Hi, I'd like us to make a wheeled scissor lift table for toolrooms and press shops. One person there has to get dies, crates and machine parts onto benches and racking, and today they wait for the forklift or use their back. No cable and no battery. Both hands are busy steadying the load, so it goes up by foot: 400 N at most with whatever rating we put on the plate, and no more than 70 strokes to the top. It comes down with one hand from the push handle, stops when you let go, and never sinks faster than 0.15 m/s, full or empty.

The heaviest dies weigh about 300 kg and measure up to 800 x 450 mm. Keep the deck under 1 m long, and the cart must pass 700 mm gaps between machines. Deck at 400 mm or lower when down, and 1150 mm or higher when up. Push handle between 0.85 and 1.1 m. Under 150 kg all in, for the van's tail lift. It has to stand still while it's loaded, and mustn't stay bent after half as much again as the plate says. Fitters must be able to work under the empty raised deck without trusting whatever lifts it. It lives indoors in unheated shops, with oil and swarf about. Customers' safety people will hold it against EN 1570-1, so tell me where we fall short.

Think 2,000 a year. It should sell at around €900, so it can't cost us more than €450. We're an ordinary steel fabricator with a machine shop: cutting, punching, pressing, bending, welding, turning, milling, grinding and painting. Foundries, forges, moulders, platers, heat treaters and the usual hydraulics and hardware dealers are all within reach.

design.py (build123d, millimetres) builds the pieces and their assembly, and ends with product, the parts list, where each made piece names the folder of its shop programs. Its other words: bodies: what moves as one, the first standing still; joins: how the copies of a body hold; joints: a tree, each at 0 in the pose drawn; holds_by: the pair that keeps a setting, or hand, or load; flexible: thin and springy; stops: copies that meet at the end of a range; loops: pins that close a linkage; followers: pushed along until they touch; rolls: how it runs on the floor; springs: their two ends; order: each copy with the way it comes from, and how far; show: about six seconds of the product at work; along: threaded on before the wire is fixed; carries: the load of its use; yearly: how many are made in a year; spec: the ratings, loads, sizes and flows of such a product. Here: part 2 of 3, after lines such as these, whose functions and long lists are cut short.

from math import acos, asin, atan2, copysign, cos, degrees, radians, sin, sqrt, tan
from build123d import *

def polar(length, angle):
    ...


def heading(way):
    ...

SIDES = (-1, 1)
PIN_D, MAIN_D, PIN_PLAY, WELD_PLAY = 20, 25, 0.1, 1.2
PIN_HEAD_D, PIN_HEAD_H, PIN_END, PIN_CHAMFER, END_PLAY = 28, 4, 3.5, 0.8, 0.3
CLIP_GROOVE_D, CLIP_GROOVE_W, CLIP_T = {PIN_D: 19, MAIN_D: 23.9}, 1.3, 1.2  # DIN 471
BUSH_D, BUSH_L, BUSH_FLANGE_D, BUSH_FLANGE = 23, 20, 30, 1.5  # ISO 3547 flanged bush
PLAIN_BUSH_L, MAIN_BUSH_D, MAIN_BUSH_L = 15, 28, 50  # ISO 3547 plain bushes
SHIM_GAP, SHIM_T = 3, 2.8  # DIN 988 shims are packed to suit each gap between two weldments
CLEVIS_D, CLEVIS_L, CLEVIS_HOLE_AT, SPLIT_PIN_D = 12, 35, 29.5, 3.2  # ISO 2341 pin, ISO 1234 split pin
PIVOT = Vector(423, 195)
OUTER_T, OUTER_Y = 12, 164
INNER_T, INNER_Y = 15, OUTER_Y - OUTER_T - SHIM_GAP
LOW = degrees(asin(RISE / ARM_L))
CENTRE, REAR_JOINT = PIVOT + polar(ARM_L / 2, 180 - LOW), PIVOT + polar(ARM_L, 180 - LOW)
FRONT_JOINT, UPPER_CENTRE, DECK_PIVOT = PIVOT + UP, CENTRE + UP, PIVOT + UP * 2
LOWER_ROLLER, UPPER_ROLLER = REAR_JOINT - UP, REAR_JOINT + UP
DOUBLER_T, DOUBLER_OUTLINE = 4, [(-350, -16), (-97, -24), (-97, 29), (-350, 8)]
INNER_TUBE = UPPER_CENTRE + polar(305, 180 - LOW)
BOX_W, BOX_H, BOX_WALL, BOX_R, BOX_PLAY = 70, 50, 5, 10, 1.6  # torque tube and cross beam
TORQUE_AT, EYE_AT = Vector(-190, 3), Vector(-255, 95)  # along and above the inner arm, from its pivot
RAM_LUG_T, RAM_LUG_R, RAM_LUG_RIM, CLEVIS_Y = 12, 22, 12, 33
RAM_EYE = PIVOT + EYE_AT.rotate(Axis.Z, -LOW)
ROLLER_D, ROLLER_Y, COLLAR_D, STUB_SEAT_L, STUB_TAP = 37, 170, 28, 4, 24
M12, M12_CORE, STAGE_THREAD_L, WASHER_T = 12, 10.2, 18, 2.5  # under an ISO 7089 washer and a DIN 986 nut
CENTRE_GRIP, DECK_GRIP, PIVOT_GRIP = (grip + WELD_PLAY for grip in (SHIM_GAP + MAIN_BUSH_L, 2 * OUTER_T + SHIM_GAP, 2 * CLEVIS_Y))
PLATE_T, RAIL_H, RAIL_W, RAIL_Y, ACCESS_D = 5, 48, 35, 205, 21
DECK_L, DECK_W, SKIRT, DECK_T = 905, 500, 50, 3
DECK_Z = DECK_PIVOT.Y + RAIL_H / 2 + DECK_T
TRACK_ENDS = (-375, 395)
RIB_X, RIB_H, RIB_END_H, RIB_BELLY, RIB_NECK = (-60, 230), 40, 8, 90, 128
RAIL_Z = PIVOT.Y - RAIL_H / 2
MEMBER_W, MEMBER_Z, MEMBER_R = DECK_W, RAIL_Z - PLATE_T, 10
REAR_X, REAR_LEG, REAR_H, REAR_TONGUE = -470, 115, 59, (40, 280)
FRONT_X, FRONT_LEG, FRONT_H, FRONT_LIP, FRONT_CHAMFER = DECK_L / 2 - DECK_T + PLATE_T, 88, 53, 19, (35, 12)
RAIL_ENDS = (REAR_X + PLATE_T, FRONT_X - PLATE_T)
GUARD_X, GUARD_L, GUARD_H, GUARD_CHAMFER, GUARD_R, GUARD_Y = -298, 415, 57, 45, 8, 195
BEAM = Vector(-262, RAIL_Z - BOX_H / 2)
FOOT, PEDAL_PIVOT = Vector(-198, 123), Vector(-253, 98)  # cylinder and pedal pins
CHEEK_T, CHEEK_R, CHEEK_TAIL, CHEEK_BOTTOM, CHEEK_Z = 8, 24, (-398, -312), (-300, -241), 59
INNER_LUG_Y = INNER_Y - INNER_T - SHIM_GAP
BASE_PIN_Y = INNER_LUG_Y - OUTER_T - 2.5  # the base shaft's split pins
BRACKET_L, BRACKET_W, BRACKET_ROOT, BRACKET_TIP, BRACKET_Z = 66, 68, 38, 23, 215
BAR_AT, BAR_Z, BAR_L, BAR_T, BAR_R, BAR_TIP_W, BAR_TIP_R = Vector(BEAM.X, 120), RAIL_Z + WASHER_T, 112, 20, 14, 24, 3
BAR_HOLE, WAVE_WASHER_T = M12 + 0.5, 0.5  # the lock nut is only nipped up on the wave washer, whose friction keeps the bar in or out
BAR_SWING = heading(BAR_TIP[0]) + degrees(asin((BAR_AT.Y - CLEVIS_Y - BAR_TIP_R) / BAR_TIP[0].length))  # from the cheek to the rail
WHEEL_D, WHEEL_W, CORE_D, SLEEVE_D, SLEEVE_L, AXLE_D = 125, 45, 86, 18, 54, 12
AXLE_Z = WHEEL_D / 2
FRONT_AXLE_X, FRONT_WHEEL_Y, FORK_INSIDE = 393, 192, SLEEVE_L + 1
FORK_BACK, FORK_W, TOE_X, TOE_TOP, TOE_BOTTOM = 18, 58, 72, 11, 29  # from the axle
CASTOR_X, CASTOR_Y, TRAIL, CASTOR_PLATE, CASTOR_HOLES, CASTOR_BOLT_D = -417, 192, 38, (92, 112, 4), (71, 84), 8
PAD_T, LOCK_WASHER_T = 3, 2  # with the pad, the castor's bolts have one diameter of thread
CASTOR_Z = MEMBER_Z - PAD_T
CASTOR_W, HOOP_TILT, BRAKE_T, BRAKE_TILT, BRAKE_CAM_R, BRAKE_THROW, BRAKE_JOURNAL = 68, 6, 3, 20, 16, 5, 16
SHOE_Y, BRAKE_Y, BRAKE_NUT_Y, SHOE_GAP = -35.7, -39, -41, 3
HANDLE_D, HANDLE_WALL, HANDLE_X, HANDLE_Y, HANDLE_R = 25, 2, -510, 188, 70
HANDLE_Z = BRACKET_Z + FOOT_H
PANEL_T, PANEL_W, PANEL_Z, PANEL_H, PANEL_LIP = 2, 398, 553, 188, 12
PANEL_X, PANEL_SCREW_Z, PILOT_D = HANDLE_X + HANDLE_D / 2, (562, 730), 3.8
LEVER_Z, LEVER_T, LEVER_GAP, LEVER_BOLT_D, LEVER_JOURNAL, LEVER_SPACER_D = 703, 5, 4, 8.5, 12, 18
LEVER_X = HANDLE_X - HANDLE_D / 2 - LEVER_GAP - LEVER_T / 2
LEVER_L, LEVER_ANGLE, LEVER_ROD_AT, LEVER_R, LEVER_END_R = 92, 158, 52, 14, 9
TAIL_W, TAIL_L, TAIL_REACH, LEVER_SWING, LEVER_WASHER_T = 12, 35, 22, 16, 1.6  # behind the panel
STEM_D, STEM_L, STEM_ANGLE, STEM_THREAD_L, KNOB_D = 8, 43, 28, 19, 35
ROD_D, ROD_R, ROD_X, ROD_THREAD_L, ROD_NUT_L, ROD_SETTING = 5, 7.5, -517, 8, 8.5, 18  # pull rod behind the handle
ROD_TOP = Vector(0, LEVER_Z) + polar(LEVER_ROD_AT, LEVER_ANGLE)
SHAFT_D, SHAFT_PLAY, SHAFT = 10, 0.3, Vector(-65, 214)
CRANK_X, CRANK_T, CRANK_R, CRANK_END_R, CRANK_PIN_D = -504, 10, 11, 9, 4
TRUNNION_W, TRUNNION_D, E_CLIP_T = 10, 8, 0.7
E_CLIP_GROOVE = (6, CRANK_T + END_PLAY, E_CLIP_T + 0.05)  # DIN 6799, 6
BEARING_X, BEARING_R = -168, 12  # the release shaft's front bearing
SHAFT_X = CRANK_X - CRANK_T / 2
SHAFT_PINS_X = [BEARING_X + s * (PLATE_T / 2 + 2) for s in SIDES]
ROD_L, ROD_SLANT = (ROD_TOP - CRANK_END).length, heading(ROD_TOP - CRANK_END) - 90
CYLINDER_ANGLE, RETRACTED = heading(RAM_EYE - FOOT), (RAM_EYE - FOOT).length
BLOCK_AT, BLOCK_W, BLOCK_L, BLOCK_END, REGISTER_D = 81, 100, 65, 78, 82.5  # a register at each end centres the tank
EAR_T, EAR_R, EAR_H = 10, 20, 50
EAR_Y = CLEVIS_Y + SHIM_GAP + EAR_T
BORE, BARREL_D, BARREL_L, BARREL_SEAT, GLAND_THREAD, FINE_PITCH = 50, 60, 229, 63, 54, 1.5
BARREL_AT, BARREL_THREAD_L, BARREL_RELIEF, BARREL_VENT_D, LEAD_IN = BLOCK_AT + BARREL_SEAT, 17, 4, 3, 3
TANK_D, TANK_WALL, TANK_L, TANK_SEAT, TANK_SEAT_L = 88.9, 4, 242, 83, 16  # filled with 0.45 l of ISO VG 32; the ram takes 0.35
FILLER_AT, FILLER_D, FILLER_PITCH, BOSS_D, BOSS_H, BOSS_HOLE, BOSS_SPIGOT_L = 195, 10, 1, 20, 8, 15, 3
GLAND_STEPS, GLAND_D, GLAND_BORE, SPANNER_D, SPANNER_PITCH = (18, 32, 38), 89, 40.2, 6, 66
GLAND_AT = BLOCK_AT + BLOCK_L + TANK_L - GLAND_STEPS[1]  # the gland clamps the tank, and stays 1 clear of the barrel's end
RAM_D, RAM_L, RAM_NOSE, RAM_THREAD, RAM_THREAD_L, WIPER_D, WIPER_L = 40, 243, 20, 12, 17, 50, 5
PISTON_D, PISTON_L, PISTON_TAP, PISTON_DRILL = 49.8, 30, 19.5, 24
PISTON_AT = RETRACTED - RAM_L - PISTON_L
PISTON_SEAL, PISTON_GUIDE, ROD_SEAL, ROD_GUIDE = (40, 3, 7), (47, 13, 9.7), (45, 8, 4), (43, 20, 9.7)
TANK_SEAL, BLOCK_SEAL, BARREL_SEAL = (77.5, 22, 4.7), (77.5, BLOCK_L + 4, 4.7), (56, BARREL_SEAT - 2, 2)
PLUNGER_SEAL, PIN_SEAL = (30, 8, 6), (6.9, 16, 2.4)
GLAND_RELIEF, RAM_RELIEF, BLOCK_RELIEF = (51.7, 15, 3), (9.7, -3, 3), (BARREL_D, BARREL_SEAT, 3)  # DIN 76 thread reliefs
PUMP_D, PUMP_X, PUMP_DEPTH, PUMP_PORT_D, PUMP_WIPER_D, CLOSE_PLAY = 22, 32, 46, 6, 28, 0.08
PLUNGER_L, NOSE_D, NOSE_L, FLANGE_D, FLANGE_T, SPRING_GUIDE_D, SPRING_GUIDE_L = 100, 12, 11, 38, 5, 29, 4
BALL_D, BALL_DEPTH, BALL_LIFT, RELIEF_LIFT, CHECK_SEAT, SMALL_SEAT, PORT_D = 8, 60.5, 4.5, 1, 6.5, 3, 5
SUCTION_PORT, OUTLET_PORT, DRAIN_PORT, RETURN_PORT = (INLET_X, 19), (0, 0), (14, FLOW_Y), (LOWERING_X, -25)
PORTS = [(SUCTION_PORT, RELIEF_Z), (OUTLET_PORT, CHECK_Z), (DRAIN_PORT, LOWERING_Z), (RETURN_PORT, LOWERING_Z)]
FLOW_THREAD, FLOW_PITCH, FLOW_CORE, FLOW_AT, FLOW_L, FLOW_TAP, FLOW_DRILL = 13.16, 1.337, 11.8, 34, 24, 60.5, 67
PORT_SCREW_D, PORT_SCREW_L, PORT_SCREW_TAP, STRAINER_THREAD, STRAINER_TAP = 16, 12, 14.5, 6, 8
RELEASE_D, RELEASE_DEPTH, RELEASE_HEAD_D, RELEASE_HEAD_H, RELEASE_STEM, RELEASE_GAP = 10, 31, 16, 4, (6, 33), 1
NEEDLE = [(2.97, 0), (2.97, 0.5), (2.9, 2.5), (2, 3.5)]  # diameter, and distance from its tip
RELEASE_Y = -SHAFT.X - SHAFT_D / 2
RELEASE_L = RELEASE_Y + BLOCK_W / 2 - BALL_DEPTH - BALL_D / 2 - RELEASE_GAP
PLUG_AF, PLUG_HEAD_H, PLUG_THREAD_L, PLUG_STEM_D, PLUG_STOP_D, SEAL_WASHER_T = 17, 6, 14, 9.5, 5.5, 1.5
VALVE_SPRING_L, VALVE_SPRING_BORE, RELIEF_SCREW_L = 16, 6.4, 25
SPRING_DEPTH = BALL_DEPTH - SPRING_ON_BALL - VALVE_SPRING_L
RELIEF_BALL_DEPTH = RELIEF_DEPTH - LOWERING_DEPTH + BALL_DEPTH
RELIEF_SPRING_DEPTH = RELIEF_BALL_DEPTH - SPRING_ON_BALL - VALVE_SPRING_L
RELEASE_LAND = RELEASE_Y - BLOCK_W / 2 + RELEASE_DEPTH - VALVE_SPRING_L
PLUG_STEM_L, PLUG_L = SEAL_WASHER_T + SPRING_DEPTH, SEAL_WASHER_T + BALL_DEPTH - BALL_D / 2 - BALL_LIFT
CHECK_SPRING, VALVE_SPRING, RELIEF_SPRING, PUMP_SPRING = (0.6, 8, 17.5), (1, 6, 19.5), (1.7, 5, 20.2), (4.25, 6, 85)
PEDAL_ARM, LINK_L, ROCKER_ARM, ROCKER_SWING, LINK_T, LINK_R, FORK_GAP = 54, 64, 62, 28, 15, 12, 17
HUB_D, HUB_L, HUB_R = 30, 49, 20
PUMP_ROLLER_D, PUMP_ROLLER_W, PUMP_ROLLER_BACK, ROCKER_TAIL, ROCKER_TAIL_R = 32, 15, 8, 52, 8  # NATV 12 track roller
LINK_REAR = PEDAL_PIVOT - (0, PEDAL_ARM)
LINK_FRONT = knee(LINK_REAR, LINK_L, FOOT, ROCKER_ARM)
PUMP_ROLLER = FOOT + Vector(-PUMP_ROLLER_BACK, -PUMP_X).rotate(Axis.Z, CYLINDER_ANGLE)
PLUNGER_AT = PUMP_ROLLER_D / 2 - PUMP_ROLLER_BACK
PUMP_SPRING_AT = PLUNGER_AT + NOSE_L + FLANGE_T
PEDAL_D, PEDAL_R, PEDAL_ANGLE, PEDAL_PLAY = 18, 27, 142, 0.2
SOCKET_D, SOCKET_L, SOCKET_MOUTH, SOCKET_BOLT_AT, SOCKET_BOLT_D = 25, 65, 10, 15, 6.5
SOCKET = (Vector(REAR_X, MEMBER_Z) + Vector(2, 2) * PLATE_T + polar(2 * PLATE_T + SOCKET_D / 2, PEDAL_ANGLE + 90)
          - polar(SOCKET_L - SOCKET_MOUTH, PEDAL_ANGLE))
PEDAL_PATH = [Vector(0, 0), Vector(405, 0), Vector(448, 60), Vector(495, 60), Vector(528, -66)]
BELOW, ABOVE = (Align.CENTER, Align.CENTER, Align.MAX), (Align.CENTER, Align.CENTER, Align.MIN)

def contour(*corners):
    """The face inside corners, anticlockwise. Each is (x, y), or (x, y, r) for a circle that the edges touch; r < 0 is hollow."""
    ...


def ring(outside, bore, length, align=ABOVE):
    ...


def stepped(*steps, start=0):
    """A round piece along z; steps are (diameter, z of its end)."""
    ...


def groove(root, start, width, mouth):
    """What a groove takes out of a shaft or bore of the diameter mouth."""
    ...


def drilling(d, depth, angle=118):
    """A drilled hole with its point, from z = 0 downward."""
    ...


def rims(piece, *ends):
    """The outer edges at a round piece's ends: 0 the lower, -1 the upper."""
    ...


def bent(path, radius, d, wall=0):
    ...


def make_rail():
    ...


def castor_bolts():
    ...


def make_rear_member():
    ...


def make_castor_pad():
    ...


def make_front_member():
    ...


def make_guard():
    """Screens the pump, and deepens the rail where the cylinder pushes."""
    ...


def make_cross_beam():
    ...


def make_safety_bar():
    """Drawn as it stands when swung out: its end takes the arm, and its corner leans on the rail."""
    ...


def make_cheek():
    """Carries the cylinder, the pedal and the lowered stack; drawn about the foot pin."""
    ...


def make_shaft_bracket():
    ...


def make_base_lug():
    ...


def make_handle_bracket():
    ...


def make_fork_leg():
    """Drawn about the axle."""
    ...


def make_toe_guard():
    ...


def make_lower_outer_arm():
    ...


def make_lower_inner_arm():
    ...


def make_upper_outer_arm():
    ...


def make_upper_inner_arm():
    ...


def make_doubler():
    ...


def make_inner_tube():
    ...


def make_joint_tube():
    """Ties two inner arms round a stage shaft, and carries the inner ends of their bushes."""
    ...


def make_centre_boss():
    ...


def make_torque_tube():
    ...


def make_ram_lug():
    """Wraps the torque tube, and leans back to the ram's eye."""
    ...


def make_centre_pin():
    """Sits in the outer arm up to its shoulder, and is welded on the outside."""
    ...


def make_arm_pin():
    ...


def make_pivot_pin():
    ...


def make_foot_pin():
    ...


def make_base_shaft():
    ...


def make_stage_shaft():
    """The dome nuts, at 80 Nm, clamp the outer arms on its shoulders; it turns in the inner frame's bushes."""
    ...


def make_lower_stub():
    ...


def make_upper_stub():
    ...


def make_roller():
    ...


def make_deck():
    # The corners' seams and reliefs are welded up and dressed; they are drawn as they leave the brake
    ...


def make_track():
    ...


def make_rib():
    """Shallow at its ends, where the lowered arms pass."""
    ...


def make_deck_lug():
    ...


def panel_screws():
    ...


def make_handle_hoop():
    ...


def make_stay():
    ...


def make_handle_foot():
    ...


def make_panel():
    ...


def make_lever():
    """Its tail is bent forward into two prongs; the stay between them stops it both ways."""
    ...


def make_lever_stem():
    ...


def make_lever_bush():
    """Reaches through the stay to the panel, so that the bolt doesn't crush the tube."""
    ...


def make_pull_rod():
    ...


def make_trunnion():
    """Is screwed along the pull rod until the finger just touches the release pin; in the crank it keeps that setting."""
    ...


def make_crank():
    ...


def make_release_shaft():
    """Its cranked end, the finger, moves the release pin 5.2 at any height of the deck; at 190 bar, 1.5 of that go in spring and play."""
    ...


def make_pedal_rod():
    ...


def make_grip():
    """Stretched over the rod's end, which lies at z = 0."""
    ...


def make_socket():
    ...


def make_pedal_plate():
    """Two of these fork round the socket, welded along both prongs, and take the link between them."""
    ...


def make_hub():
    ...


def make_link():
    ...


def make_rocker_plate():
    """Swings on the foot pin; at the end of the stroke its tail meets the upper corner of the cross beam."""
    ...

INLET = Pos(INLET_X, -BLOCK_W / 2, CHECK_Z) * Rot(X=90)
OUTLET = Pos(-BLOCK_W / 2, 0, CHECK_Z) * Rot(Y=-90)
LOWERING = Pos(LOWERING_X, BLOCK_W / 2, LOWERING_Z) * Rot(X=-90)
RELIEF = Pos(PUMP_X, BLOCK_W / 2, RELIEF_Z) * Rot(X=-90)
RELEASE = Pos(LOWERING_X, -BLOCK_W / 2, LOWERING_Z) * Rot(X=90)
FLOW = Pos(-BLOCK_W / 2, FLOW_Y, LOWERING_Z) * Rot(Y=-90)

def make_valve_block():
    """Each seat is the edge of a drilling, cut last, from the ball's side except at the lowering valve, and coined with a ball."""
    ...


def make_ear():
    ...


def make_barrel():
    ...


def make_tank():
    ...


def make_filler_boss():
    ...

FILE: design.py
def make_gland():
    with BuildPart() as gland:
        add(stepped(*zip((GLAND_THREAD, REGISTER_D, GLAND_D), GLAND_STEPS)))  # M54 x 1.5
        chamfer(rims(gland, 0, -1), 1)
        Hole(GLAND_BORE / 2)
        add([groove(*GLAND_RELIEF, GLAND_THREAD), groove(*TANK_SEAL, REGISTER_D)], mode=Mode.SUBTRACT)
        add([groove(*ROD_SEAL, GLAND_BORE), groove(*ROD_GUIDE, GLAND_BORE)], mode=Mode.SUBTRACT)
        with Locations((0, 0, GLAND_STEPS[-1])):
            Hole(WIPER_D / 2, WIPER_L)
        add([Pos(0, s * SPANNER_PITCH / 2, GLAND_STEPS[-1]) * drilling(SPANNER_D, SPANNER_D) for s in SIDES], mode=Mode.SUBTRACT)
    return gland.part

def make_ram():
    """The gland goes on from the stud's end, so that its seals don't pass the eye."""
    with BuildPart() as ram:
        add(stepped((RAM_THREAD, 0), (RAM_D - PIN_PLAY, RAM_L + RAM_NOSE), start=-RAM_THREAD_L))  # M12 x 1.5
        chamfer(rims(ram, 0), 1)
        chamfer(rims(ram, 1, -1), 3)
        add(groove(*RAM_RELIEF, RAM_THREAD), mode=Mode.SUBTRACT)
        with Locations(Plane.XZ * Pos(0, RAM_L)):
            Hole(BUSH_D / 2)
    return ram.part


def make_piston():
    with BuildPart() as piston:
        Cylinder(PISTON_D / 2, PISTON_L, align=ABOVE)
        chamfer(rims(piston, 0, -1), 1)
        add([groove(*PISTON_SEAL, PISTON_D), groove(*PISTON_GUIDE, PISTON_D)], mode=Mode.SUBTRACT)
        with Locations((0, 0, PISTON_L)):  # M12 x 1.5
            add(drilling(RAM_THREAD - FINE_PITCH, PISTON_DRILL), mode=Mode.SUBTRACT)
            Hole(RAM_THREAD / 2, PISTON_TAP)
    return piston.part


def make_plunger():
    flange = NOSE_L + FLANGE_T
    with BuildPart() as plunger:
        add(stepped((NOSE_D, NOSE_L), (FLANGE_D, flange), (SPRING_GUIDE_D, flange + SPRING_GUIDE_L), (PUMP_D - CLOSE_PLAY, PLUNGER_L)))
        chamfer(rims(plunger, 0, -1), 1.5)
    return plunger.part


def make_pump_spring():
    return ring(FLANGE_D, FLANGE_D - 2 * PUMP_SPRING[0], BLOCK_AT - PUMP_SPRING_AT)


def make_ball_spring(wire):
    return ring(VALVE_SPRING_BORE + 2 * wire, VALVE_SPRING_BORE, VALVE_SPRING_L)


def make_check_spring():
    return make_ball_spring(CHECK_SPRING[0])


def make_valve_spring():
    return make_ball_spring(VALVE_SPRING[0])


def make_relief_spring():
    return make_ball_spring(RELIEF_SPRING[0])


def make_valve_plug():
    """Seats the spring on its stem, and limits the ball's lift with its tip."""
    with BuildPart() as plug:
        add(stepped((PLUG_STOP_D, -PLUG_STEM_L), (PLUG_STEM_D, -PLUG_THREAD_L), (M12, 0), start=-PLUG_L))
        with BuildSketch():
            RegularPolygon(PLUG_AF / 2, 6, major_radius=False)
        extrude(amount=PLUG_HEAD_H)
    return plug.part


def needle_profile():
    """(radius, z), from the pin's neck to its tip."""
    return [(d / 2, RELEASE_L - back) for d, back in NEEDLE[::-1]]


def make_release_pin():
    """Its needle fills the seat as the ball cracks, and takes over the ball's oil load; pushed on, its taper meters the descent."""
    with BuildPart() as pin:
        add(stepped((RELEASE_HEAD_D, RELEASE_HEAD_H), (RELEASE_D - CLOSE_PLAY, RELEASE_LAND), RELEASE_STEM, (NEEDLE[-1][0], RELEASE_L)))
        chamfer(rims(pin, 0), 0.5)
        add(groove(*PIN_SEAL, RELEASE_D), mode=Mode.SUBTRACT)
        with BuildSketch(Plane.XZ):
            Polygon((0, RELEASE_L - NEEDLE[-1][1]), *needle_profile(), (0, RELEASE_L), align=None)
        revolve()
    return pin.part


# Bought parts, drawn to their outer sizes

def make_tyre():
    with BuildPart() as tyre:
        with BuildSketch(Plane.XZ):
            with BuildLine():
                Polyline((WHEEL_D / 2 - 3, WHEEL_W / 2), (CORE_D / 2, WHEEL_W / 2), (CORE_D / 2, -WHEEL_W / 2), (WHEEL_D / 2 - 3, -WHEEL_W / 2))
                ThreePointArc((WHEEL_D / 2 - 3, -WHEEL_W / 2), (WHEEL_D / 2, 0), (WHEEL_D / 2 - 3, WHEEL_W / 2))
            make_face()
        revolve()
        fillet(rims(tyre, 0, -1), 6)
    return tyre.part


def make_wheel_core():
    with BuildPart() as core:
        Cylinder(CORE_D / 2, WHEEL_W)
        add([Rot(X=turn) * groove(46, WHEEL_W / 2 - 9, 9, CORE_D - 14) for turn in (0, 180)], mode=Mode.SUBTRACT)
        Cylinder(20, SLEEVE_L - 2)
        Hole((SLEEVE_D + 0.1) / 2)
    return core.part

def make_castor_plate():
    with BuildPart() as top:
        with BuildSketch():
            RectangleRounded(*CASTOR_PLATE[:2], 8)
            with GridLocations(*CASTOR_HOLES, 2, 2):
                Circle(4.5, mode=Mode.SUBTRACT)
        extrude(amount=-CASTOR_PLATE[2])
        Cylinder(32, 11, align=BELOW)  # ball race
    return top.part


def make_castor_fork():
    """Crown, legs and toe hoop; drawn about the axle."""
    top = CASTOR_Z - AXLE_Z - 11
    with BuildPart() as fork:
        with BuildSketch(Plane.XZ.offset(SLEEVE_L / 2)):
            add(contour((-TRAIL - 26, top), (0, 0, 16), (14, 58), (26 - TRAIL, top)))
            with Locations((-8, AXLE_Z + SHOE_GAP)):  # window for the brake shoe
                Rectangle(26, 8, mode=Mode.SUBTRACT)
        extrude(amount=4)
        with BuildSketch(Plane.XY.rotated((0, -HOOP_TILT, 0))):
            RectangleRounded(144, CASTOR_W, 9)
            offset(amount=-3, mode=Mode.SUBTRACT)
        extrude(amount=-30)
        with Locations(Plane.XZ.offset(CASTOR_W / 2)):
            Cylinder(14, 3, align=BELOW)
        mirror(about=Plane.XZ)
        with Locations(Plane.XZ.offset(CASTOR_W / 2)):
            Cylinder(BRAKE_JOURNAL / 2, -BRAKE_NUT_Y - CASTOR_W / 2, align=ABOVE)
        with Locations((-TRAIL, 0, top)):
            Cylinder(33, 6, align=BELOW)
            Box(50, SLEEVE_L, 6, align=BELOW)
        with Locations(Plane.XZ):
            Hole((AXLE_D + 0.2) / 2)
    return fork.part


def make_brake_shoe():
    """Slides down the fork's leg; its tongue presses on the tread."""
    over = AXLE_Z + SHOE_GAP
    with BuildPart() as shoe:
        with BuildSketch():
            add(contour((-14, -BRAKE_CAM_R - BRAKE_T), (14, -BRAKE_CAM_R - BRAKE_T), (14, 30), (8, 42), (23, over + 5), (-25, over + 3)))
            with Locations((0, 2)):
                SlotCenterToCenter(4, BRAKE_JOURNAL + 0.2, 90, mode=Mode.SUBTRACT)
        extrude(amount=BRAKE_T / 2, both=True)
        with Locations((-8, over + BRAKE_T / 2, 0)):
            Box(25.6, BRAKE_T, 50, align=BELOW)
        with Locations((4, -BRAKE_CAM_R - BRAKE_T / 2, 0)):  # the tab that the pedal's cam bears on
            Box(18, BRAKE_T, 7, align=ABOVE)
        with Locations((-3, 34, 0)):
            Cylinder(4, 3.5, align=ABOVE)
    return shoe.part

def make_brake_pedal():
    with BuildPart() as pedal:
        with BuildSketch():
            add(contour((-64, 21), (-62, 12), (-52, 2), (-16, 2), (16, 2), (52, 2), (62, 12), (64, 21), (24, 21), (8, 26), (-8, 26), (-24, 21)))
            with Locations(polar(BRAKE_THROW, -BRAKE_TILT)):
                Circle(BRAKE_CAM_R)
            Circle((BRAKE_JOURNAL + 0.2) / 2, mode=Mode.SUBTRACT)
        extrude(amount=BRAKE_T / 2, both=True)
        with Locations([(s * 46, 21 - BRAKE_T / 2) for s in SIDES]):  # treads
            Box(36, BRAKE_T, 20, align=ABOVE)
    return pedal.part


def hexagon(flats, height):
    with BuildPart() as piece:
        with BuildSketch():
            RegularPolygon(flats / 2, 6, major_radius=False)
        extrude(amount=height)
    return piece.part


def make_bolt(d, length, flats, head):
    with BuildPart() as bolt:
        add(hexagon(flats, head))
        Cylinder(d / 2, length, align=BELOW)
    return bolt.part


def make_round_screw(d, length, head_d, head):
    with BuildPart() as screw:
        add(stepped((d, 0), (head_d, head), start=-length))
        fillet(rims(screw, -1), 0.7 * head)
    return screw.part


def make_set_screw():
    with BuildPart() as screw:
        Cylinder(M12 / 2, RELIEF_SCREW_L, align=BELOW)
        add(hexagon(6, -8), mode=Mode.SUBTRACT)
    return screw.part


def make_port_screw():
    with BuildPart() as screw:
        add(stepped((PORT_SCREW_D, 0), (22, 5), start=-PORT_SCREW_L))
        add(Pos(Z=5) * hexagon(8, -8), mode=Mode.SUBTRACT)
    return screw.part


def make_flow_valve():
    with BuildPart() as valve:
        add(ring(FLOW_THREAD, 4, FLOW_L, BELOW))
        add(hexagon(6, -5), mode=Mode.SUBTRACT)
    return valve.part


def make_strainer():
    """A thimble of wire gauze on a hollow screw."""
    with BuildPart() as strainer:
        add(stepped((STRAINER_THREAD, 0), (8, 25), start=-6))
        add(stepped((3.5, 3), (7, 24.5), start=-6), mode=Mode.SUBTRACT)
    return strainer.part


def make_tube_cap():
    """Closes the foot of the stay; its ribs are squeezed in the bore."""
    return stepped((HANDLE_D, 0), (HANDLE_D - 2 * HANDLE_WALL + 0.7, 12), start=-3)


def make_lock_nut(d, flats, body, height):
    with BuildPart() as nut:
        add(hexagon(flats, body))
        Cylinder(0.45 * flats, height, align=ABOVE)
        Hole(d / 2)
    return nut.part


def make_dome_nut(flats, body, height, depth):
    with BuildPart() as nut:
        Cylinder(8.5, height, align=ABOVE)
        fillet(rims(nut, -1), 8.4)
        add(hexagon(flats, body))
        Cylinder(6, depth, align=ABOVE, mode=Mode.SUBTRACT)
    return nut.part


def make_bush():
    """Its flange stands above z = 0."""
    with BuildPart() as bush:
        add(stepped((BUSH_D, 0), (BUSH_FLANGE_D, BUSH_FLANGE), start=-BUSH_L))
        Hole(PIN_D / 2)
    return bush.part


def make_clip(outside, bore, thick, gap):
    with BuildPart() as clip:
        add(ring(outside, bore, thick))
        Box(gap, outside, 2 * thick, align=(Align.CENTER, Align.MAX, Align.CENTER), mode=Mode.SUBTRACT)
    return clip.part


def make_clevis_pin():
    with BuildPart() as pin:
        add(stepped((20, 0), (CLEVIS_D - PIN_PLAY, CLEVIS_L), start=-4))
        chamfer(rims(pin, 0, -1), 1)
        with Locations(Plane.XZ * Pos(0, CLEVIS_HOLE_AT)):
            Hole(SPLIT_PIN_D / 2)
    return pin.part


def make_split_pin(shaft):
    """One wire: an eye above the shaft, and two legs that are spread below it."""
    half = [(9, 0, -shaft / 2 - 15), (0.8, 0, -shaft / 2 - 0.5), (0.8, 0, shaft / 2 + 0.3), (2.6, 0, shaft / 2 + 2.4), (1.4, 0, shaft / 2 + 5)]
    return bent([Vector(p) for p in half + [(-x, y, z) for x, y, z in half[:0:-1]] + [(-2, 0, -shaft / 2 - 16)]], 1, 1.4)


def make_guide_ring(outside, bore):
    with BuildPart() as guide:
        add(ring(outside, bore, 9.5, Align.CENTER))
        Box(outside, 2, outside, align=(Align.MAX, Align.CENTER, Align.CENTER), mode=Mode.SUBTRACT)
    return guide.part


def make_cup(bore, outside, height):
    """U-cup with its lips toward +z, drawn free."""
    middle, half = (bore + outside) / 4, (outside - bore) / 4
    lip = [(half - 0.15, -height / 2), (half + 0.5, height / 2), (half - 0.7, height / 2), (0.5, 0)]
    with BuildPart() as cup:
        with BuildSketch(Plane.XZ):
            Polygon(*[(middle + s * across, z) for s in SIDES for across, z in lip[::s]], align=None)
        revolve()
    return cup.part


def make_o_ring(bore, cord):
    with BuildPart() as seal:
        Torus((bore + cord) / 2, cord / 2)
    return seal.part


def make_ball():
    with BuildPart() as ball:
        Sphere(BALL_D / 2)
    return ball.part


def make_knob():
    with BuildPart() as knob:
        Sphere(KNOB_D / 2)
        split(bisect_by=Plane.XY.offset(1.5 - KNOB_D / 2))
        with Locations((0, 0, 2)):  # M8
            Hole(STEM_D / 2, KNOB_D)
    return knob.part


# Placing

def upright(place, y=0, angle=0):
    """A flat piece stands along the cart, or a round one lies across it, with its z toward -y."""
    return Pos(place.X, y, place.Y) * Rot(Y=-angle) * Rot(X=90)


def pair(place, y, angle=0):
    return [upright(place, s * y, angle) for s in SIDES]


def outward(y, *places):
    """On both sides of each place, with z pointing away from the middle."""
    return [Pos(p.X, s * y, p.Y) * Rot(X=-90 * s) for p in places for s in SIDES]


def inward(y, *places):
    return [place * Rot(X=180) for place in outward(y, *places)]


def rearward(x, place):
    return Pos(x, place.X, place.Y) * Rot(Y=-90)


def along(at, down=0):
    """On the cylinder's axis, or below it."""
    return Pos(FOOT.X, 0, FOOT.Y) * Rot(Y=90 - CYLINDER_ANGLE) * Pos(down, 0, at)


def in_groove(start, sizes):
    return start * Pos(Z=sizes[1] + sizes[2] / 2)


def at(places, piece):
    return [place * piece for place in places]


BLOCK = along(BLOCK_AT)
PLUGGED = [BLOCK * mouth for mouth in (INLET, OUTLET, LOWERING)]
FRONT_AXLES = pair(Vector(FRONT_AXLE_X, AXLE_Z), FRONT_WHEEL_Y)
BAR_PIVOTS = [Pos(BAR_AT.X, s * BAR_AT.Y, BAR_Z) for s in SIDES]
CASTOR_AXLES = pair(Vector(CASTOR_X + TRAIL, AXLE_Z), CASTOR_Y)

if __name__ == "__main__":
    clip, slack = END_PLAY + (CLIP_GROOVE_W - CLIP_T) / 2, (WELD_PLAY + END_PLAY) / 2
    rollers, torque = (LOWER_ROLLER, UPPER_ROLLER), PIVOT + TORQUE_AT.rotate(Axis.Z, -LOW)
    fork_side, link_y, shim = FORK_INSIDE / 2 + PLATE_T, FORK_GAP / 2 + PLATE_T, (SHIM_GAP - SHIM_T) / 2
    centres, stage_joints = (CENTRE, UPPER_CENTRE), (REAR_JOINT, FRONT_JOINT)
    stub_washers = inward(OUTER_Y - OUTER_T, LOWER_ROLLER) + inward(INNER_Y - INNER_T, UPPER_ROLLER)
    bar_washers = [place * Pos(Z=-WASHER_T) for place in BAR_PIVOTS]
    clevises = [upright(LINK_REAR, -link_y) * Rot(Y=180), upright(LINK_FRONT, link_y), upright(PUMP_ROLLER, link_y, -90)]
    lever_end, lever_pivot = Vector(0, LEVER_Z) + polar(LEVER_L, LEVER_ANGLE), Vector(0, LEVER_Z)
    stem = Pos(LEVER_X - LEVER_T / 2, lever_end.X, lever_end.Y) * Rot(Y=STEM_ANGLE - 90)
    handle_washers = [Pos(HANDLE_X, s * HANDLE_Y, BRACKET_Z - PLATE_T - WASHER_T) for s in SIDES]
    handle_bolts = [place * Pos(Z=-WASHER_T) for place in handle_washers]
    castor_washers = [Pos(p.X, p.Y, CASTOR_Z - CASTOR_PLATE[2] - LOCK_WASHER_T) for p in castor_bolts()]
    rod = Pos(ROD_X, ROD_TOP.X, ROD_TOP.Y) * Rot(X=ROD_SLANT)
    trunnion = rod * Pos(SHAFT_X - ROD_X, 0, -ROD_L) * Plane.YZ.location
    filler = along(BLOCK_AT + BLOCK_L + FILLER_AT, -TANK_D / 2) * Rot(Y=-90)
    lever_back = LEVER_X - LEVER_T / 2 - END_PLAY
    pedal = Pos(SOCKET.X, 0, SOCKET.Y) * Rot(Y=-PEDAL_ANGLE)
    socket_bolt = SOCKET + polar(SOCKET_BOLT_AT, PEDAL_ANGLE)
    release_pin = BLOCK * RELEASE * Pos(Z=RELEASE_Y - BLOCK_W / 2) * Rot(X=180)
    assembly = Compound(children=[
        *at([Pos(RAIL_ENDS[0], s * RAIL_Y, PIVOT.Y) * Rot(X=90 + 90 * s) for s in SIDES], make_rail()),  # Rail
        Pos(REAR_X, 0, MEMBER_Z) * make_rear_member(),  # Rear member-1
        *at([Pos(CASTOR_X, s * CASTOR_Y, CASTOR_Z) for s in SIDES], make_castor_pad()),  # Castor pad
        Pos(FRONT_X, 0, MEMBER_Z) * make_front_member(),  # Front member-1
        *at(pair(Vector(GUARD_X, RAIL_Z), GUARD_Y - PLATE_T / 2), make_guard()),  # Guard
        upright(BEAM) * make_cross_beam(),  # Cross beam-1
        *at(pair(FOOT, CLEVIS_Y - CHEEK_T / 2), make_cheek()),  # Cheek
        *at([p * Pos(Z=BAR_T / 2) * Rot(X=90 - 90 * s) * Rot(Z=-BAR_SWING) for s, p in zip(SIDES, BAR_PIVOTS)], make_safety_bar()),  # Safety bar
        *at([p * Pos(Z=-BOX_H) * Rot(X=180) for p in bar_washers], make_bolt(12, 90, 18, 7.5)),  # Bar bolt
        *at([p * Pos(Z=BAR_T) for p in BAR_PIVOTS], ring(24, 13, WAVE_WASHER_T)),  # Wave washer
        *at([p * Pos(Z=BAR_T + WAVE_WASHER_T) for p in BAR_PIVOTS], make_lock_nut(12, 18, 10.8, 14.4)),  # Bar nut
        Pos(BEARING_X, SHAFT.X, SHAFT.Y) * Plane.YZ.location * make_shaft_bracket(),  # Shaft bracket-1
        *at(pair(PIVOT, OUTER_Y - OUTER_T / 2) + pair(PIVOT, INNER_LUG_Y - OUTER_T / 2), make_base_lug()),  # Base lug
        *at([Pos(REAR_X, s * HANDLE_Y, BRACKET_Z) for s in SIDES], make_handle_bracket()),  # Handle bracket
        *at([axle * Pos(Z=s * (FORK_INSIDE + PLATE_T) / 2) for axle in FRONT_AXLES for s in SIDES], make_fork_leg()),  # Fork leg
        *at([axle * Pos(TOE_X - PLATE_T / 2) * Rot(Y=90) for axle in FRONT_AXLES], make_toe_guard()),  # Toe guard
        *at(FRONT_AXLES + CASTOR_AXLES, make_tyre()),  # Tyre
        *at(FRONT_AXLES + CASTOR_AXLES, make_wheel_core()),  # Wheel core
        *at(FRONT_AXLES + CASTOR_AXLES, ring(SLEEVE_D, AXLE_D + 0.2, SLEEVE_L, Align.CENTER)),  # Wheel sleeve
        *at(outward(FRONT_WHEEL_Y + fork_side, Vector(FRONT_AXLE_X, AXLE_Z)), make_bolt(12, 80, 18, 7.5)),  # Front axle
        *at([axle * Pos(Z=-CASTOR_W / 2) * Rot(X=180) for axle in CASTOR_AXLES], make_bolt(12, 90, 18, 7.5)),  # Castor axle
        *at(inward(FRONT_WHEEL_Y - fork_side, Vector(FRONT_AXLE_X, AXLE_Z))
            + [axle * Pos(Z=-BRAKE_NUT_Y) for axle in CASTOR_AXLES], make_lock_nut(12, 18, 10.8, 14.4)),  # Axle nut
        *at([Pos(CASTOR_X, s * CASTOR_Y, CASTOR_Z) for s in SIDES], make_castor_plate()),  # Castor plate
        *at([Pos(axle.position) for axle in CASTOR_AXLES], make_castor_fork()),  # Castor fork
        *at([axle * Pos(Z=-SHOE_Y) for axle in CASTOR_AXLES], make_brake_shoe()),  # Brake shoe
        *at([axle * Pos(Z=-BRAKE_Y) * Rot(Z=BRAKE_TILT) for axle in CASTOR_AXLES], make_brake_pedal()),  # Brake pedal
        *at(castor_washers, ring(14.8, 8.1, LOCK_WASHER_T)),  # Castor lock washer
        *at([place * Rot(X=180) for place in castor_washers], make_bolt(CASTOR_BOLT_D, 16, 13, 5.3)),  # Castor bolt
        *at(pair(CENTRE, OUTER_Y - OUTER_T / 2, LOW), make_lower_outer_arm()),  # Lower outer arm
        *at(pair(CENTRE, INNER_Y - INNER_T / 2, -LOW), make_lower_inner_arm()),  # Lower inner arm
        *at(pair(UPPER_CENTRE, OUTER_Y - OUTER_T / 2, LOW), make_upper_outer_arm()),  # Upper outer arm
        *at(pair(UPPER_CENTRE, INNER_Y - INNER_T / 2, -LOW), make_upper_inner_arm()),  # Upper inner arm
        *at(pair(CENTRE, OUTER_Y + DOUBLER_T / 2, LOW), make_doubler()),  # Doubler
        upright(INNER_TUBE) * make_inner_tube(),  # Inner tube-1
        *at(map(upright, stage_joints), make_joint_tube()),  # Joint tube
        *at(inward(INNER_Y - INNER_T, *centres), make_centre_boss()),  # Centre boss
        upright(torque, 0, -LOW) * make_torque_tube(),  # Torque tube-1
        *at(pair(torque, CLEVIS_Y - RAM_LUG_T / 2, -LOW), make_ram_lug()),  # Ram lug
        *at(inward(INNER_Y, *centres, *stage_joints), ring(MAIN_BUSH_D, MAIN_D, MAIN_BUSH_L)),  # Main bush
        *at(inward(INNER_Y, PIVOT) + outward(1, RAM_EYE) + inward(HUB_L / 2, PEDAL_PIVOT, FOOT), ring(BUSH_D, PIN_D, PLAIN_BUSH_L)),  # Plain bush
        *at(inward(ROLLER_Y + BUSH_FLANGE, *rollers), make_bush()),  # Bush
        *at(outward(INNER_Y + shim, *centres, *stage_joints), ring(35, MAIN_D, SHIM_T)),  # Main shim
        *at(outward(INNER_Y + shim, PIVOT, DECK_PIVOT) + outward(CLEVIS_Y + shim, FOOT), ring(28, PIN_D, SHIM_T)),  # Shim
        *at(inward(OUTER_Y - OUTER_T, *centres), make_centre_pin()),  # Centre pin
        *at(inward(OUTER_Y - OUTER_T - CENTRE_GRIP - clip, *centres), make_clip(31, CLIP_GROOVE_D[MAIN_D], CLIP_T, 2)),  # Main circlip
        *at(outward(INNER_Y - OUTER_T - slack, DECK_PIVOT), make_arm_pin()),  # Arm pin
        upright(PIVOT, 0, 135) * make_base_shaft(),  # Base shaft-1

        *at([p * Rot(Y=90) * Rot(Z=90) for p in pair(PIVOT, BASE_PIN_Y, 135)], make_split_pin(PIN_D)),  # Long split pin
        *at(map(upright, stage_joints), make_stage_shaft()),  # Stage shaft
        *at(outward(OUTER_Y, LOWER_ROLLER), make_lower_stub()),  # Lower stub
        *at(outward(INNER_Y, UPPER_ROLLER), make_upper_stub()),  # Upper stub
        *at([place * Pos(Z=WASHER_T) for place in stub_washers], make_bolt(12, 30, 18, 7.5)),  # Stub bolt
        *at(outward(ROLLER_Y + BUSH_FLANGE, *rollers), make_roller()),  # Roller
        *at(outward(ROLLER_Y + BUSH_FLANGE + BUSH_L + clip, *rollers) + outward(OUTER_Y + WELD_PLAY + clip - slack, DECK_PIVOT)
            + [upright(p, slack - y - WELD_PLAY - clip) for p, y in ((FOOT, EAR_Y), (PEDAL_PIVOT, CLEVIS_Y), (RAM_EYE, CLEVIS_Y))],
            make_clip(25, CLIP_GROOVE_D[PIN_D], CLIP_T, 2)),  # Circlip
        *at(outward(OUTER_Y, *stage_joints) + stub_washers + handle_washers + bar_washers, ring(24, 13, WASHER_T)),  # Washer
        *at(outward(OUTER_Y + WASHER_T, *stage_joints), make_dome_nut(19, 10.4, 22.5, 17.5)),  # Dome nut
        Pos(Z=DECK_Z) * make_deck(),  # Deck-1
        *at([Pos(TRACK_ENDS[0], s * RAIL_Y, DECK_PIVOT.Y) * Rot(X=90 + 90 * s) for s in SIDES], make_track()),  # Track

        *at([Pos(x, 0, DECK_Z - DECK_T) * Plane.YZ.location for x in RIB_X], make_rib()),  # Rib
        *at([p * Rot(X=180) for p in pair(DECK_PIVOT, INNER_Y - OUTER_T / 2)], make_deck_lug()),  # Deck lug
        Pos(HANDLE_X, 0, HANDLE_Z) * make_handle_hoop(),  # Handle hoop-1
        Pos(HANDLE_X, 0, HANDLE_Z) * make_stay(),  # Stay-1
        Pos(HANDLE_X, 0, PANEL_Z) * make_tube_cap(),  # Tube cap-1
        *at([Pos(HANDLE_X, s * HANDLE_Y, BRACKET_Z) for s in SIDES], make_handle_foot()),  # Handle foot
        *at(handle_bolts, ring(21.1, 12.2, WASHER_T)),  # Handle lock washer
        *at([place * Rot(X=180) for place in handle_bolts], make_bolt(12, 30, 18, 7.5)),  # Handle bolt
        Pos(PANEL_X, 0, PANEL_Z) * make_panel(),  # Panel-1
        *at([Pos(PANEL_X + PANEL_T, y, z) * Rot(Y=90) for y, z in panel_screws()], make_round_screw(4.8, 13, 9.1, 4)),  # Panel screw
        Pos(PANEL_X + PANEL_T, 0, LEVER_Z) * Rot(Y=90) * make_round_screw(8, 50, 14, 4.4),  # Lever bolt-1
        rearward(HANDLE_X - HANDLE_D / 2, lever_pivot) * make_lever_bush(),  # Lever bush-1
        rearward(lever_back, lever_pivot) * ring(16, 8.4, LEVER_WASHER_T),  # Lever washer-1
        rearward(lever_back - LEVER_WASHER_T, lever_pivot) * make_lock_nut(8, 13, 6.8, 9.2),  # Lever nut-1
        Pos(LEVER_X, 0, LEVER_Z) * make_lever(),  # Lever-1
        stem * make_lever_stem(),  # Lever stem-1
        stem * Pos(Z=STEM_L) * make_knob(),  # Knob-1
        rod * make_pull_rod(),  # Pull rod-1
        rearward(lever_back, ROD_TOP) * make_lock_nut(5, 8, 4.7, 6.2),  # Rod nut-1
        trunnion * make_trunnion(),  # Trunnion-1
        trunnion * Pos(Z=E_CLIP_GROOVE[1]) * make_clip(12, E_CLIP_GROOVE[0], E_CLIP_T, 5.2),  # E-clip-1
        Pos(CRANK_X, SHAFT.X, SHAFT.Y) * Plane.YZ.location * make_crank(),  # Crank-1
        Pos(CRANK_X, SHAFT.X, SHAFT.Y - CRANK_R) * stepped((CRANK_PIN_D, 2 * CRANK_R)),  # Crank pin-1
        Pos(SHAFT_X, SHAFT.X, SHAFT.Y) * make_release_shaft(),  # Release shaft-1
        pedal * make_pedal_rod(),  # Pedal rod-1
        pedal * Plane(PEDAL_PATH[-1], z_dir=PEDAL_PATH[-1] - PEDAL_PATH[-2]).location * make_grip(),  # Grip-1
        pedal * Rot(Y=90) * make_socket(),  # Socket-1
        upright(socket_bolt, -SOCKET_D / 2, PEDAL_ANGLE) * make_bolt(6, 35, 10, 4),  # Socket bolt-1
        upright(socket_bolt, SOCKET_D / 2, PEDAL_ANGLE) * Rot(X=180) * make_lock_nut(6, 10, 5.2, 7),  # Socket nut-1
        *at(pair(PEDAL_PIVOT, link_y - PLATE_T / 2), make_pedal_plate()),  # Pedal plate
        *at(pair(FOOT, link_y - PLATE_T / 2), make_rocker_plate()),  # Rocker plate
        *at(map(upright, (PEDAL_PIVOT, FOOT)), make_hub()),  # Hub
        upright(LINK_REAR, 0, heading(LINK_FRONT - LINK_REAR)) * make_link(),  # Link-1
        upright(PUMP_ROLLER) * ring(PUMP_ROLLER_D, CLEVIS_D, PUMP_ROLLER_W, Align.CENTER),  # Pump roller-1
        *at(clevises, make_clevis_pin()),  # Clevis pin
        *at([p * Pos(Z=CLEVIS_HOLE_AT) * Rot(X=-90) for p in clevises], make_split_pin(CLEVIS_D)),  # Split pin
        *at([Pos(x, SHAFT.X, SHAFT.Y) * Rot(X=90) * Rot(Z=90) for x in SHAFT_PINS_X], make_split_pin(SHAFT_D)),  # Short split pin
        *at([upright(p, CLEVIS_Y + slack) for p in (PEDAL_PIVOT, RAM_EYE)], make_pivot_pin()),  # Pivot pin
        upright(FOOT, EAR_Y + slack) * make_foot_pin(),  # Foot pin-1
        BLOCK * make_valve_block(),  # Valve block-1
        *at(pair(FOOT, EAR_Y - EAR_T / 2, CYLINDER_ANGLE), make_ear()),  # Ear
        along(BARREL_AT) * make_barrel(),  # Barrel-1
        along(BLOCK_AT + BLOCK_L) * make_tank(),  # Tank-1
        filler * make_filler_boss(),  # Filler boss-1
        filler * Pos(Z=BOSS_H) * make_bolt(FILLER_D, 10, 14, 6),  # Filler plug-1
        along(GLAND_AT) * make_gland(),  # Gland-1
        *at([in_groove(BLOCK, BLOCK_SEAL), in_groove(along(GLAND_AT), TANK_SEAL)], make_o_ring(77, 3.5)),  # Tank seal
        in_groove(BLOCK, BARREL_SEAL) * make_o_ring(51, 2.5),  # Barrel seal-1
        in_groove(along(GLAND_AT), ROD_SEAL) * make_o_ring(39.5, 3),  # Rod seal-1
        in_groove(along(GLAND_AT), ROD_GUIDE) * make_guide_ring(ROD_GUIDE[0], RAM_D),  # Rod guide-1
        along(GLAND_AT + GLAND_STEPS[-1] - WIPER_L) * ring(WIPER_D, RAM_D - 1, WIPER_L),  # Wiper-1
        along(PISTON_AT + PISTON_L) * make_ram(),  # Ram-1
        along(PISTON_AT) * make_piston(),  # Piston-1
        in_groove(along(PISTON_AT), PISTON_SEAL) * Rot(X=180) * make_cup(PISTON_SEAL[0], BORE, PISTON_SEAL[2] - 1),  # Piston seal-1
        in_groove(along(PISTON_AT), PISTON_GUIDE) * make_guide_ring(BORE - CLOSE_PLAY, PISTON_GUIDE[0]),  # Guide ring-1
        along(PLUNGER_AT, PUMP_X) * make_plunger(),  # Plunger-1
        in_groove(along(BLOCK_AT, PUMP_X), PLUNGER_SEAL) * make_cup(PUMP_D, PLUNGER_SEAL[0], PLUNGER_SEAL[2] - 1),  # Plunger seal-1
        along(BLOCK_AT, PUMP_X) * ring(PUMP_WIPER_D, PUMP_D - 0.6, WIPER_L),  # Plunger wiper-1
        along(PUMP_SPRING_AT, PUMP_X) * make_pump_spring(),  # Pump spring-1
        *at([p * Pos(Z=-BALL_DEPTH) for p in PLUGGED] + [BLOCK * RELIEF * Pos(Z=-RELIEF_BALL_DEPTH)], make_ball()),  # Ball
        *at([p * Pos(Z=-SPRING_DEPTH - VALVE_SPRING_L) for p in PLUGGED[:2]], make_check_spring()),  # Check spring
        *at([PLUGGED[2] * Pos(Z=-SPRING_DEPTH - VALVE_SPRING_L), BLOCK * RELEASE * Pos(Z=-RELEASE_DEPTH)], make_valve_spring()),  # Valve spring
        BLOCK * RELIEF * Pos(Z=-RELIEF_SPRING_DEPTH - VALVE_SPRING_L) * make_relief_spring(),  # Relief spring-1
        *at([p * Pos(Z=SEAL_WASHER_T) for p in PLUGGED], make_valve_plug()),  # Valve plug
        *at(PLUGGED + [BLOCK * RELIEF], ring(16, 12.2, SEAL_WASHER_T)),  # Seal washer
        BLOCK * RELIEF * Pos(Z=RELIEF_SCREW_L - RELIEF_SPRING_DEPTH) * make_set_screw(),  # Relief screw-1
        BLOCK * RELIEF * Pos(Z=SEAL_WASHER_T) * make_dome_nut(18, 9.6, 24, 14.4),  # Relief nut-1
        release_pin * make_release_pin(),  # Release pin-1
        in_groove(release_pin, PIN_SEAL) * make_o_ring(6.7, 1.8),  # Pin seal-1
        BLOCK * FLOW * Pos(Z=-FLOW_AT) * make_flow_valve(),  # Flow valve-1
        BLOCK * FLOW * make_port_screw(),  # Port screw-1
        BLOCK * Pos(*SUCTION_PORT, BLOCK_END) * make_strainer(),  # Strainer-1
    ])

S235, S355, CRMO, C45, FREE = "mild steel S235", "structural steel S355", "alloy steel 42CrMo4", "steel C45", "free-cutting steel 11SMnPb30"
YELLOW, BLACK, ZINC = "#e6ae10 paint", "black paint", "zinc steel"
WHEEL, CASTOR = "wheel 125 x 45, polyurethane on nylon, ball bearings, 250 kg", "swivel castor fork 125 with side brake and toe guard, 250 kg"
AXIS, TOP = along(1).position - along(0).position, along(0).position - along(0, 1).position
X, Y, Z = Vector(1, 0, 0), Vector(0, 1, 0), Vector(0, 0, 1)
ROD_WAY = Z.rotate(Axis.X, ROD_SLANT)


def made(material, finish, *names):
    return {name: {"folder": name.lower().replace(" ", "_"), "material": material, "finish": finish} for name in names}


def thread(male, d, pitch, mouth, length):
    return {"male": male, "d": d, "pitch": pitch, "from": mouth.position, "to": (mouth * Pos(Z=-length)).position}


def of(name, first=1, last=None):
    return [f"{name}-{n}" for n in range(first, (last or first) + 1)]


def two(name, first=1):
    return of(name, first, first + 1)


def each(firsts, seconds, how="weld"):
    """Joins every one of firsts to every one of seconds."""
    return [[a, b, how] for a in firsts for b in seconds]


def paired(firsts, seconds, how="weld"):
    return [[a, b, how] for a, b in zip(firsts, seconds)]


def point(place, y=0):
    return [place.X, y, place.Y]


def hinge(name, on, at, axis=Y, **more):
    return {"name": name, "type": "hinge", "on": on, "moves": name, "at": at, "axis": axis, **more}


def slide(name, on, at, axis, **more):
    return {**hinge(name, on, at, axis, **more), "type": "slide"}


def put(copies, *moves):
    """moves lead from the copies' place outward."""
    return {"put": copies, "path": list(moves)} if moves else {"put": copies}


def put_pair(name, first, out, *moves):
    """The near and the far copy, each moved by out away from the middle."""
    return [put([copy], Y * s * out, *moves) for s, copy in zip(SIDES, two(name, first))]


def group(name, steps, *moves):
    return [{"group": name, "steps": steps}, put(["@" + name], *moves)]


def wheel(n):
    return [f"{name}-{n}" for name in ("Tyre", "Wheel core", "Wheel sleeve")]


def castor(n):
    return [f"{name}-{n}" for name in ("Castor plate", "Castor fork", "Brake shoe", "Brake pedal")]


def outer_arm_steps(n, arm, *more):
    """An outer arm goes on from its side, with its centre pin."""
    out = Y * (-1)**n
    return group(f"outer arm {n}", [put([arm]), put(of("Centre pin", n), out * -30), *[put([copy], out * 20) for copy in more],
                                    put(of("Main shim", n), out * -70)], out * 70)


def roller_steps(n, stub, *moves):
    out = Y * (-1)**n
    return [*group(f"stub {n}", [put([stub]), *group(f"roller {n}", [put(of("Roller", n)), put(of("Bush", n), out * -30)], out * 40),
                                 put(of("Circlip", n), out * 20)], *moves),
            *[put(copies, out * -40, -X * 60, Z * 170) for copies in (of("Washer", 4 + n), of("Stub bolt", n))]]


def valve_steps(n, spring, way):
    return [put(copies, way * 90) for copies in (of("Ball", n), spring, of("Seal washer", n), of("Valve plug", n))]


VALVES = list(zip(("inlet", "outlet", "lowering", "relief"), PLUGGED + [BLOCK * RELIEF], (-Y, TOP, Y, Y), [BALL_DEPTH] * 3 + [RELIEF_BALL_DEPTH],
                  [*two("Check spring"), "Valve spring-1", "Relief spring-1"]))
INNER_ARMS, OUTER_ARMS = (two(f"Lower {side} arm") + two(f"Upper {side} arm") for side in ("inner", "outer"))
RATED, RELIEF_BAR = 3434, 190
SUCTION, DELIVERY, DRAIN, RETURN = ((BLOCK * Pos(*place, BARREL_SEAL[1] - 2)).position for place, _ in PORTS)
PUMP = along(BLOCK_AT + PUMP_DEPTH - 2, PUMP_X).position

FLOWS = [  # from, to, the joint and how far it opens, the clear bore
    (SUCTION, PUMP, "inlet", BALL_LIFT, 2), (PUMP, DELIVERY, "outlet", BALL_LIFT, 2),
    (PUMP, SUCTION, "relief", RELIEF_LIFT, 0.5), (DRAIN, RETURN, "lever", LEVER_SWING, 0.5)]

product = {
    "name": "Double scissor lift table, 350 kg",
    "yearly": 2000,
    "pieces": {
        **made(S355, YELLOW, "Rail", "Rear member", "Castor pad", "Front member", "Guard", "Cross beam", "Cheek", "Shaft bracket", "Base lug",
               "Handle bracket", "Fork leg", "Toe guard", "Deck", "Track", "Rib", "Deck lug"),
        **made(S355, BLACK, "Lower outer arm", "Lower inner arm", "Upper outer arm", "Upper inner arm", "Doubler", "Inner tube", "Joint tube",
               "Centre boss", "Centre pin", "Torque tube", "Ram lug", "Pedal plate", "Rocker plate", "Hub", "Socket", "Valve block", "Ear", "Tank",
               "Filler boss", "Lever", "Lever stem"),
        **made(S235, BLACK, "Panel"),
        **made(S355, "chrome", "Handle hoop", "Stay", "Handle foot"),
        **made(S355, ZINC, "Link", "Crank", "Pull rod", "Release shaft", "Safety bar"),
        **made(S355, "steel", "Barrel"),
        **made(CRMO, ZINC, "Arm pin", "Pivot pin", "Foot pin", "Base shaft", "Stage shaft", "Lower stub", "Upper stub"),  # bar sold tempered
        **made(CRMO, ZINC, "Pedal rod"),  # hardened, to bear a user's whole weight
        **made(C45, ZINC, "Roller", "Gland"),
        **made(C45, "chrome", "Ram", "Plunger"),
        **made(C45, "steel", "Piston"),
        **made(CRMO, "blackened steel", "Release pin"),
        **made(FREE, ZINC, "Lever bush", "Trunnion", "Valve plug"),
        **made("spring steel", "blackened steel", "Pump spring", "Check spring", "Valve spring", "Relief spring"),
        **made("rubber NBR", "black rubber", "Grip"),
        "Tyre": {"bought": WHEEL, "finish": "#b0141c plastic", "material": "TPU"},
        "Wheel core": {"bought": WHEEL, "finish": "black plastic", "material": "PA6"},
        "Wheel sleeve": {"bought": WHEEL, "finish": ZINC},
        **{name: {"bought": CASTOR, "finish": ZINC} for name in ("Castor plate", "Castor fork", "Brake shoe", "Brake pedal")},
        "Knob": {"bought": "ball knob 35, M8 x 18", "finish": "#d81c1c plastic", "material": "bakelite",
                 "threads": [thread(False, STEM_D, 1.25, Pos(Z=2), 18)]},
        "Tube cap": {"bought": "ribbed tube cap 25 x 2", "finish": "black rubber", "material": "TPE"},
        # The roller runs on its own needles and inner ring, and is drawn as one piece
        "Pump roller": {"bought": "needle track roller NATV 12, 12 x 32 x 15", "finish": "steel", "material": "bearing steel 100Cr6"},
        **{name: {"bought": f"wrapped bush {size}, PTFE lined, ISO 3547", "finish": "bronze", "material": "phosphor bronze"} for name, size in (
            ("Bush", "20 x 23 x 21.5, flanged"), ("Plain bush", "20 x 23 x 15"), ("Main bush", "25 x 28 x 50"))},
        **{name: {"bought": f"shim washers DIN 988, {size}, packed to about 2.8", "finish": "steel"} for name, size in (
            ("Shim", "20 x 28"), ("Main shim", "25 x 35"))},
        **{name: {"bought": f"circlip DIN 471, {d} x 1.2", "finish": "blackened steel", "material": "spring steel"} for name, d in (
            ("Circlip", PIN_D), ("Main circlip", MAIN_D))},
        "Dome nut": {"bought": "self-locking cap nut DIN 986, M12", "finish": ZINC, "threads": [thread(False, 12, 1.75, Pos(Z=17.5), 17.5)]},
        "Castor lock washer": {"bought": "lock washer DIN 127 B8", "finish": ZINC},
        "Handle lock washer": {"bought": "lock washer DIN 127 B12", "finish": ZINC},

        "Clevis pin": {"bought": "clevis pin ISO 2341 B, 12 x 35", "finish": ZINC},
        **{name: {"bought": f"split pin ISO 1234, 3.2 x {length}", "finish": ZINC, "flexible": True} for name, length in (
            ("Short split pin", 28), ("Split pin", 32), ("Long split pin", 40))},
        "Crank pin": {"bought": "spring pin ISO 8752, 4 x 22", "finish": "blackened steel"},
        "Filler plug": {"bought": "breather plug M10 x 1 x 10", "finish": "brass", "threads": [thread(True, FILLER_D, FILLER_PITCH, Pos(), 10)]},
        "Flow valve": {"bought": "pressure-compensated flow control insert G1/4, 2.2 l/min, 250 bar", "finish": "steel",
                       "threads": [thread(True, FLOW_THREAD, FLOW_PITCH, Pos(), FLOW_L)]},
        "Port screw": {"bought": "blanking screw M16 x 1.5 with captive NBR seal, ISO 9974-4", "finish": ZINC,
                       "threads": [thread(True, PORT_SCREW_D, FINE_PITCH, Pos(), PORT_SCREW_L)]},
        "Strainer": {"bought": "thimble suction strainer M6, 8 x 25, 150 micron", "finish": "brass", "material": "brass C260",
                     "threads": [thread(True, STRAINER_THREAD, 1, Pos(), 6)]},
        **{name: {"bought": f"metal-cased rod wiper {size}, NBR", "finish": "black rubber", "material": "rubber NBR"} for name, size in (
            ("Wiper", "40 x 50 x 5"), ("Plunger wiper", "22 x 28 x 5"))},
        **{name: {"bought": f"polyurethane U-cup {size}, 400 bar", "finish": "blue plastic", "material": "TPU"} for name, size in (
            ("Piston seal", "40 x 50 x 6"), ("Plunger seal", "22 x 30 x 5"))},
        **{name: {"bought": f"guide tape 9.5 x 1.5, cut for a {seat}", "finish": "white plastic", "material": "acetal (POM)", "flexible": True}
           for name, seat in (("Guide ring", "50 bore"), ("Rod guide", "40 rod"))},
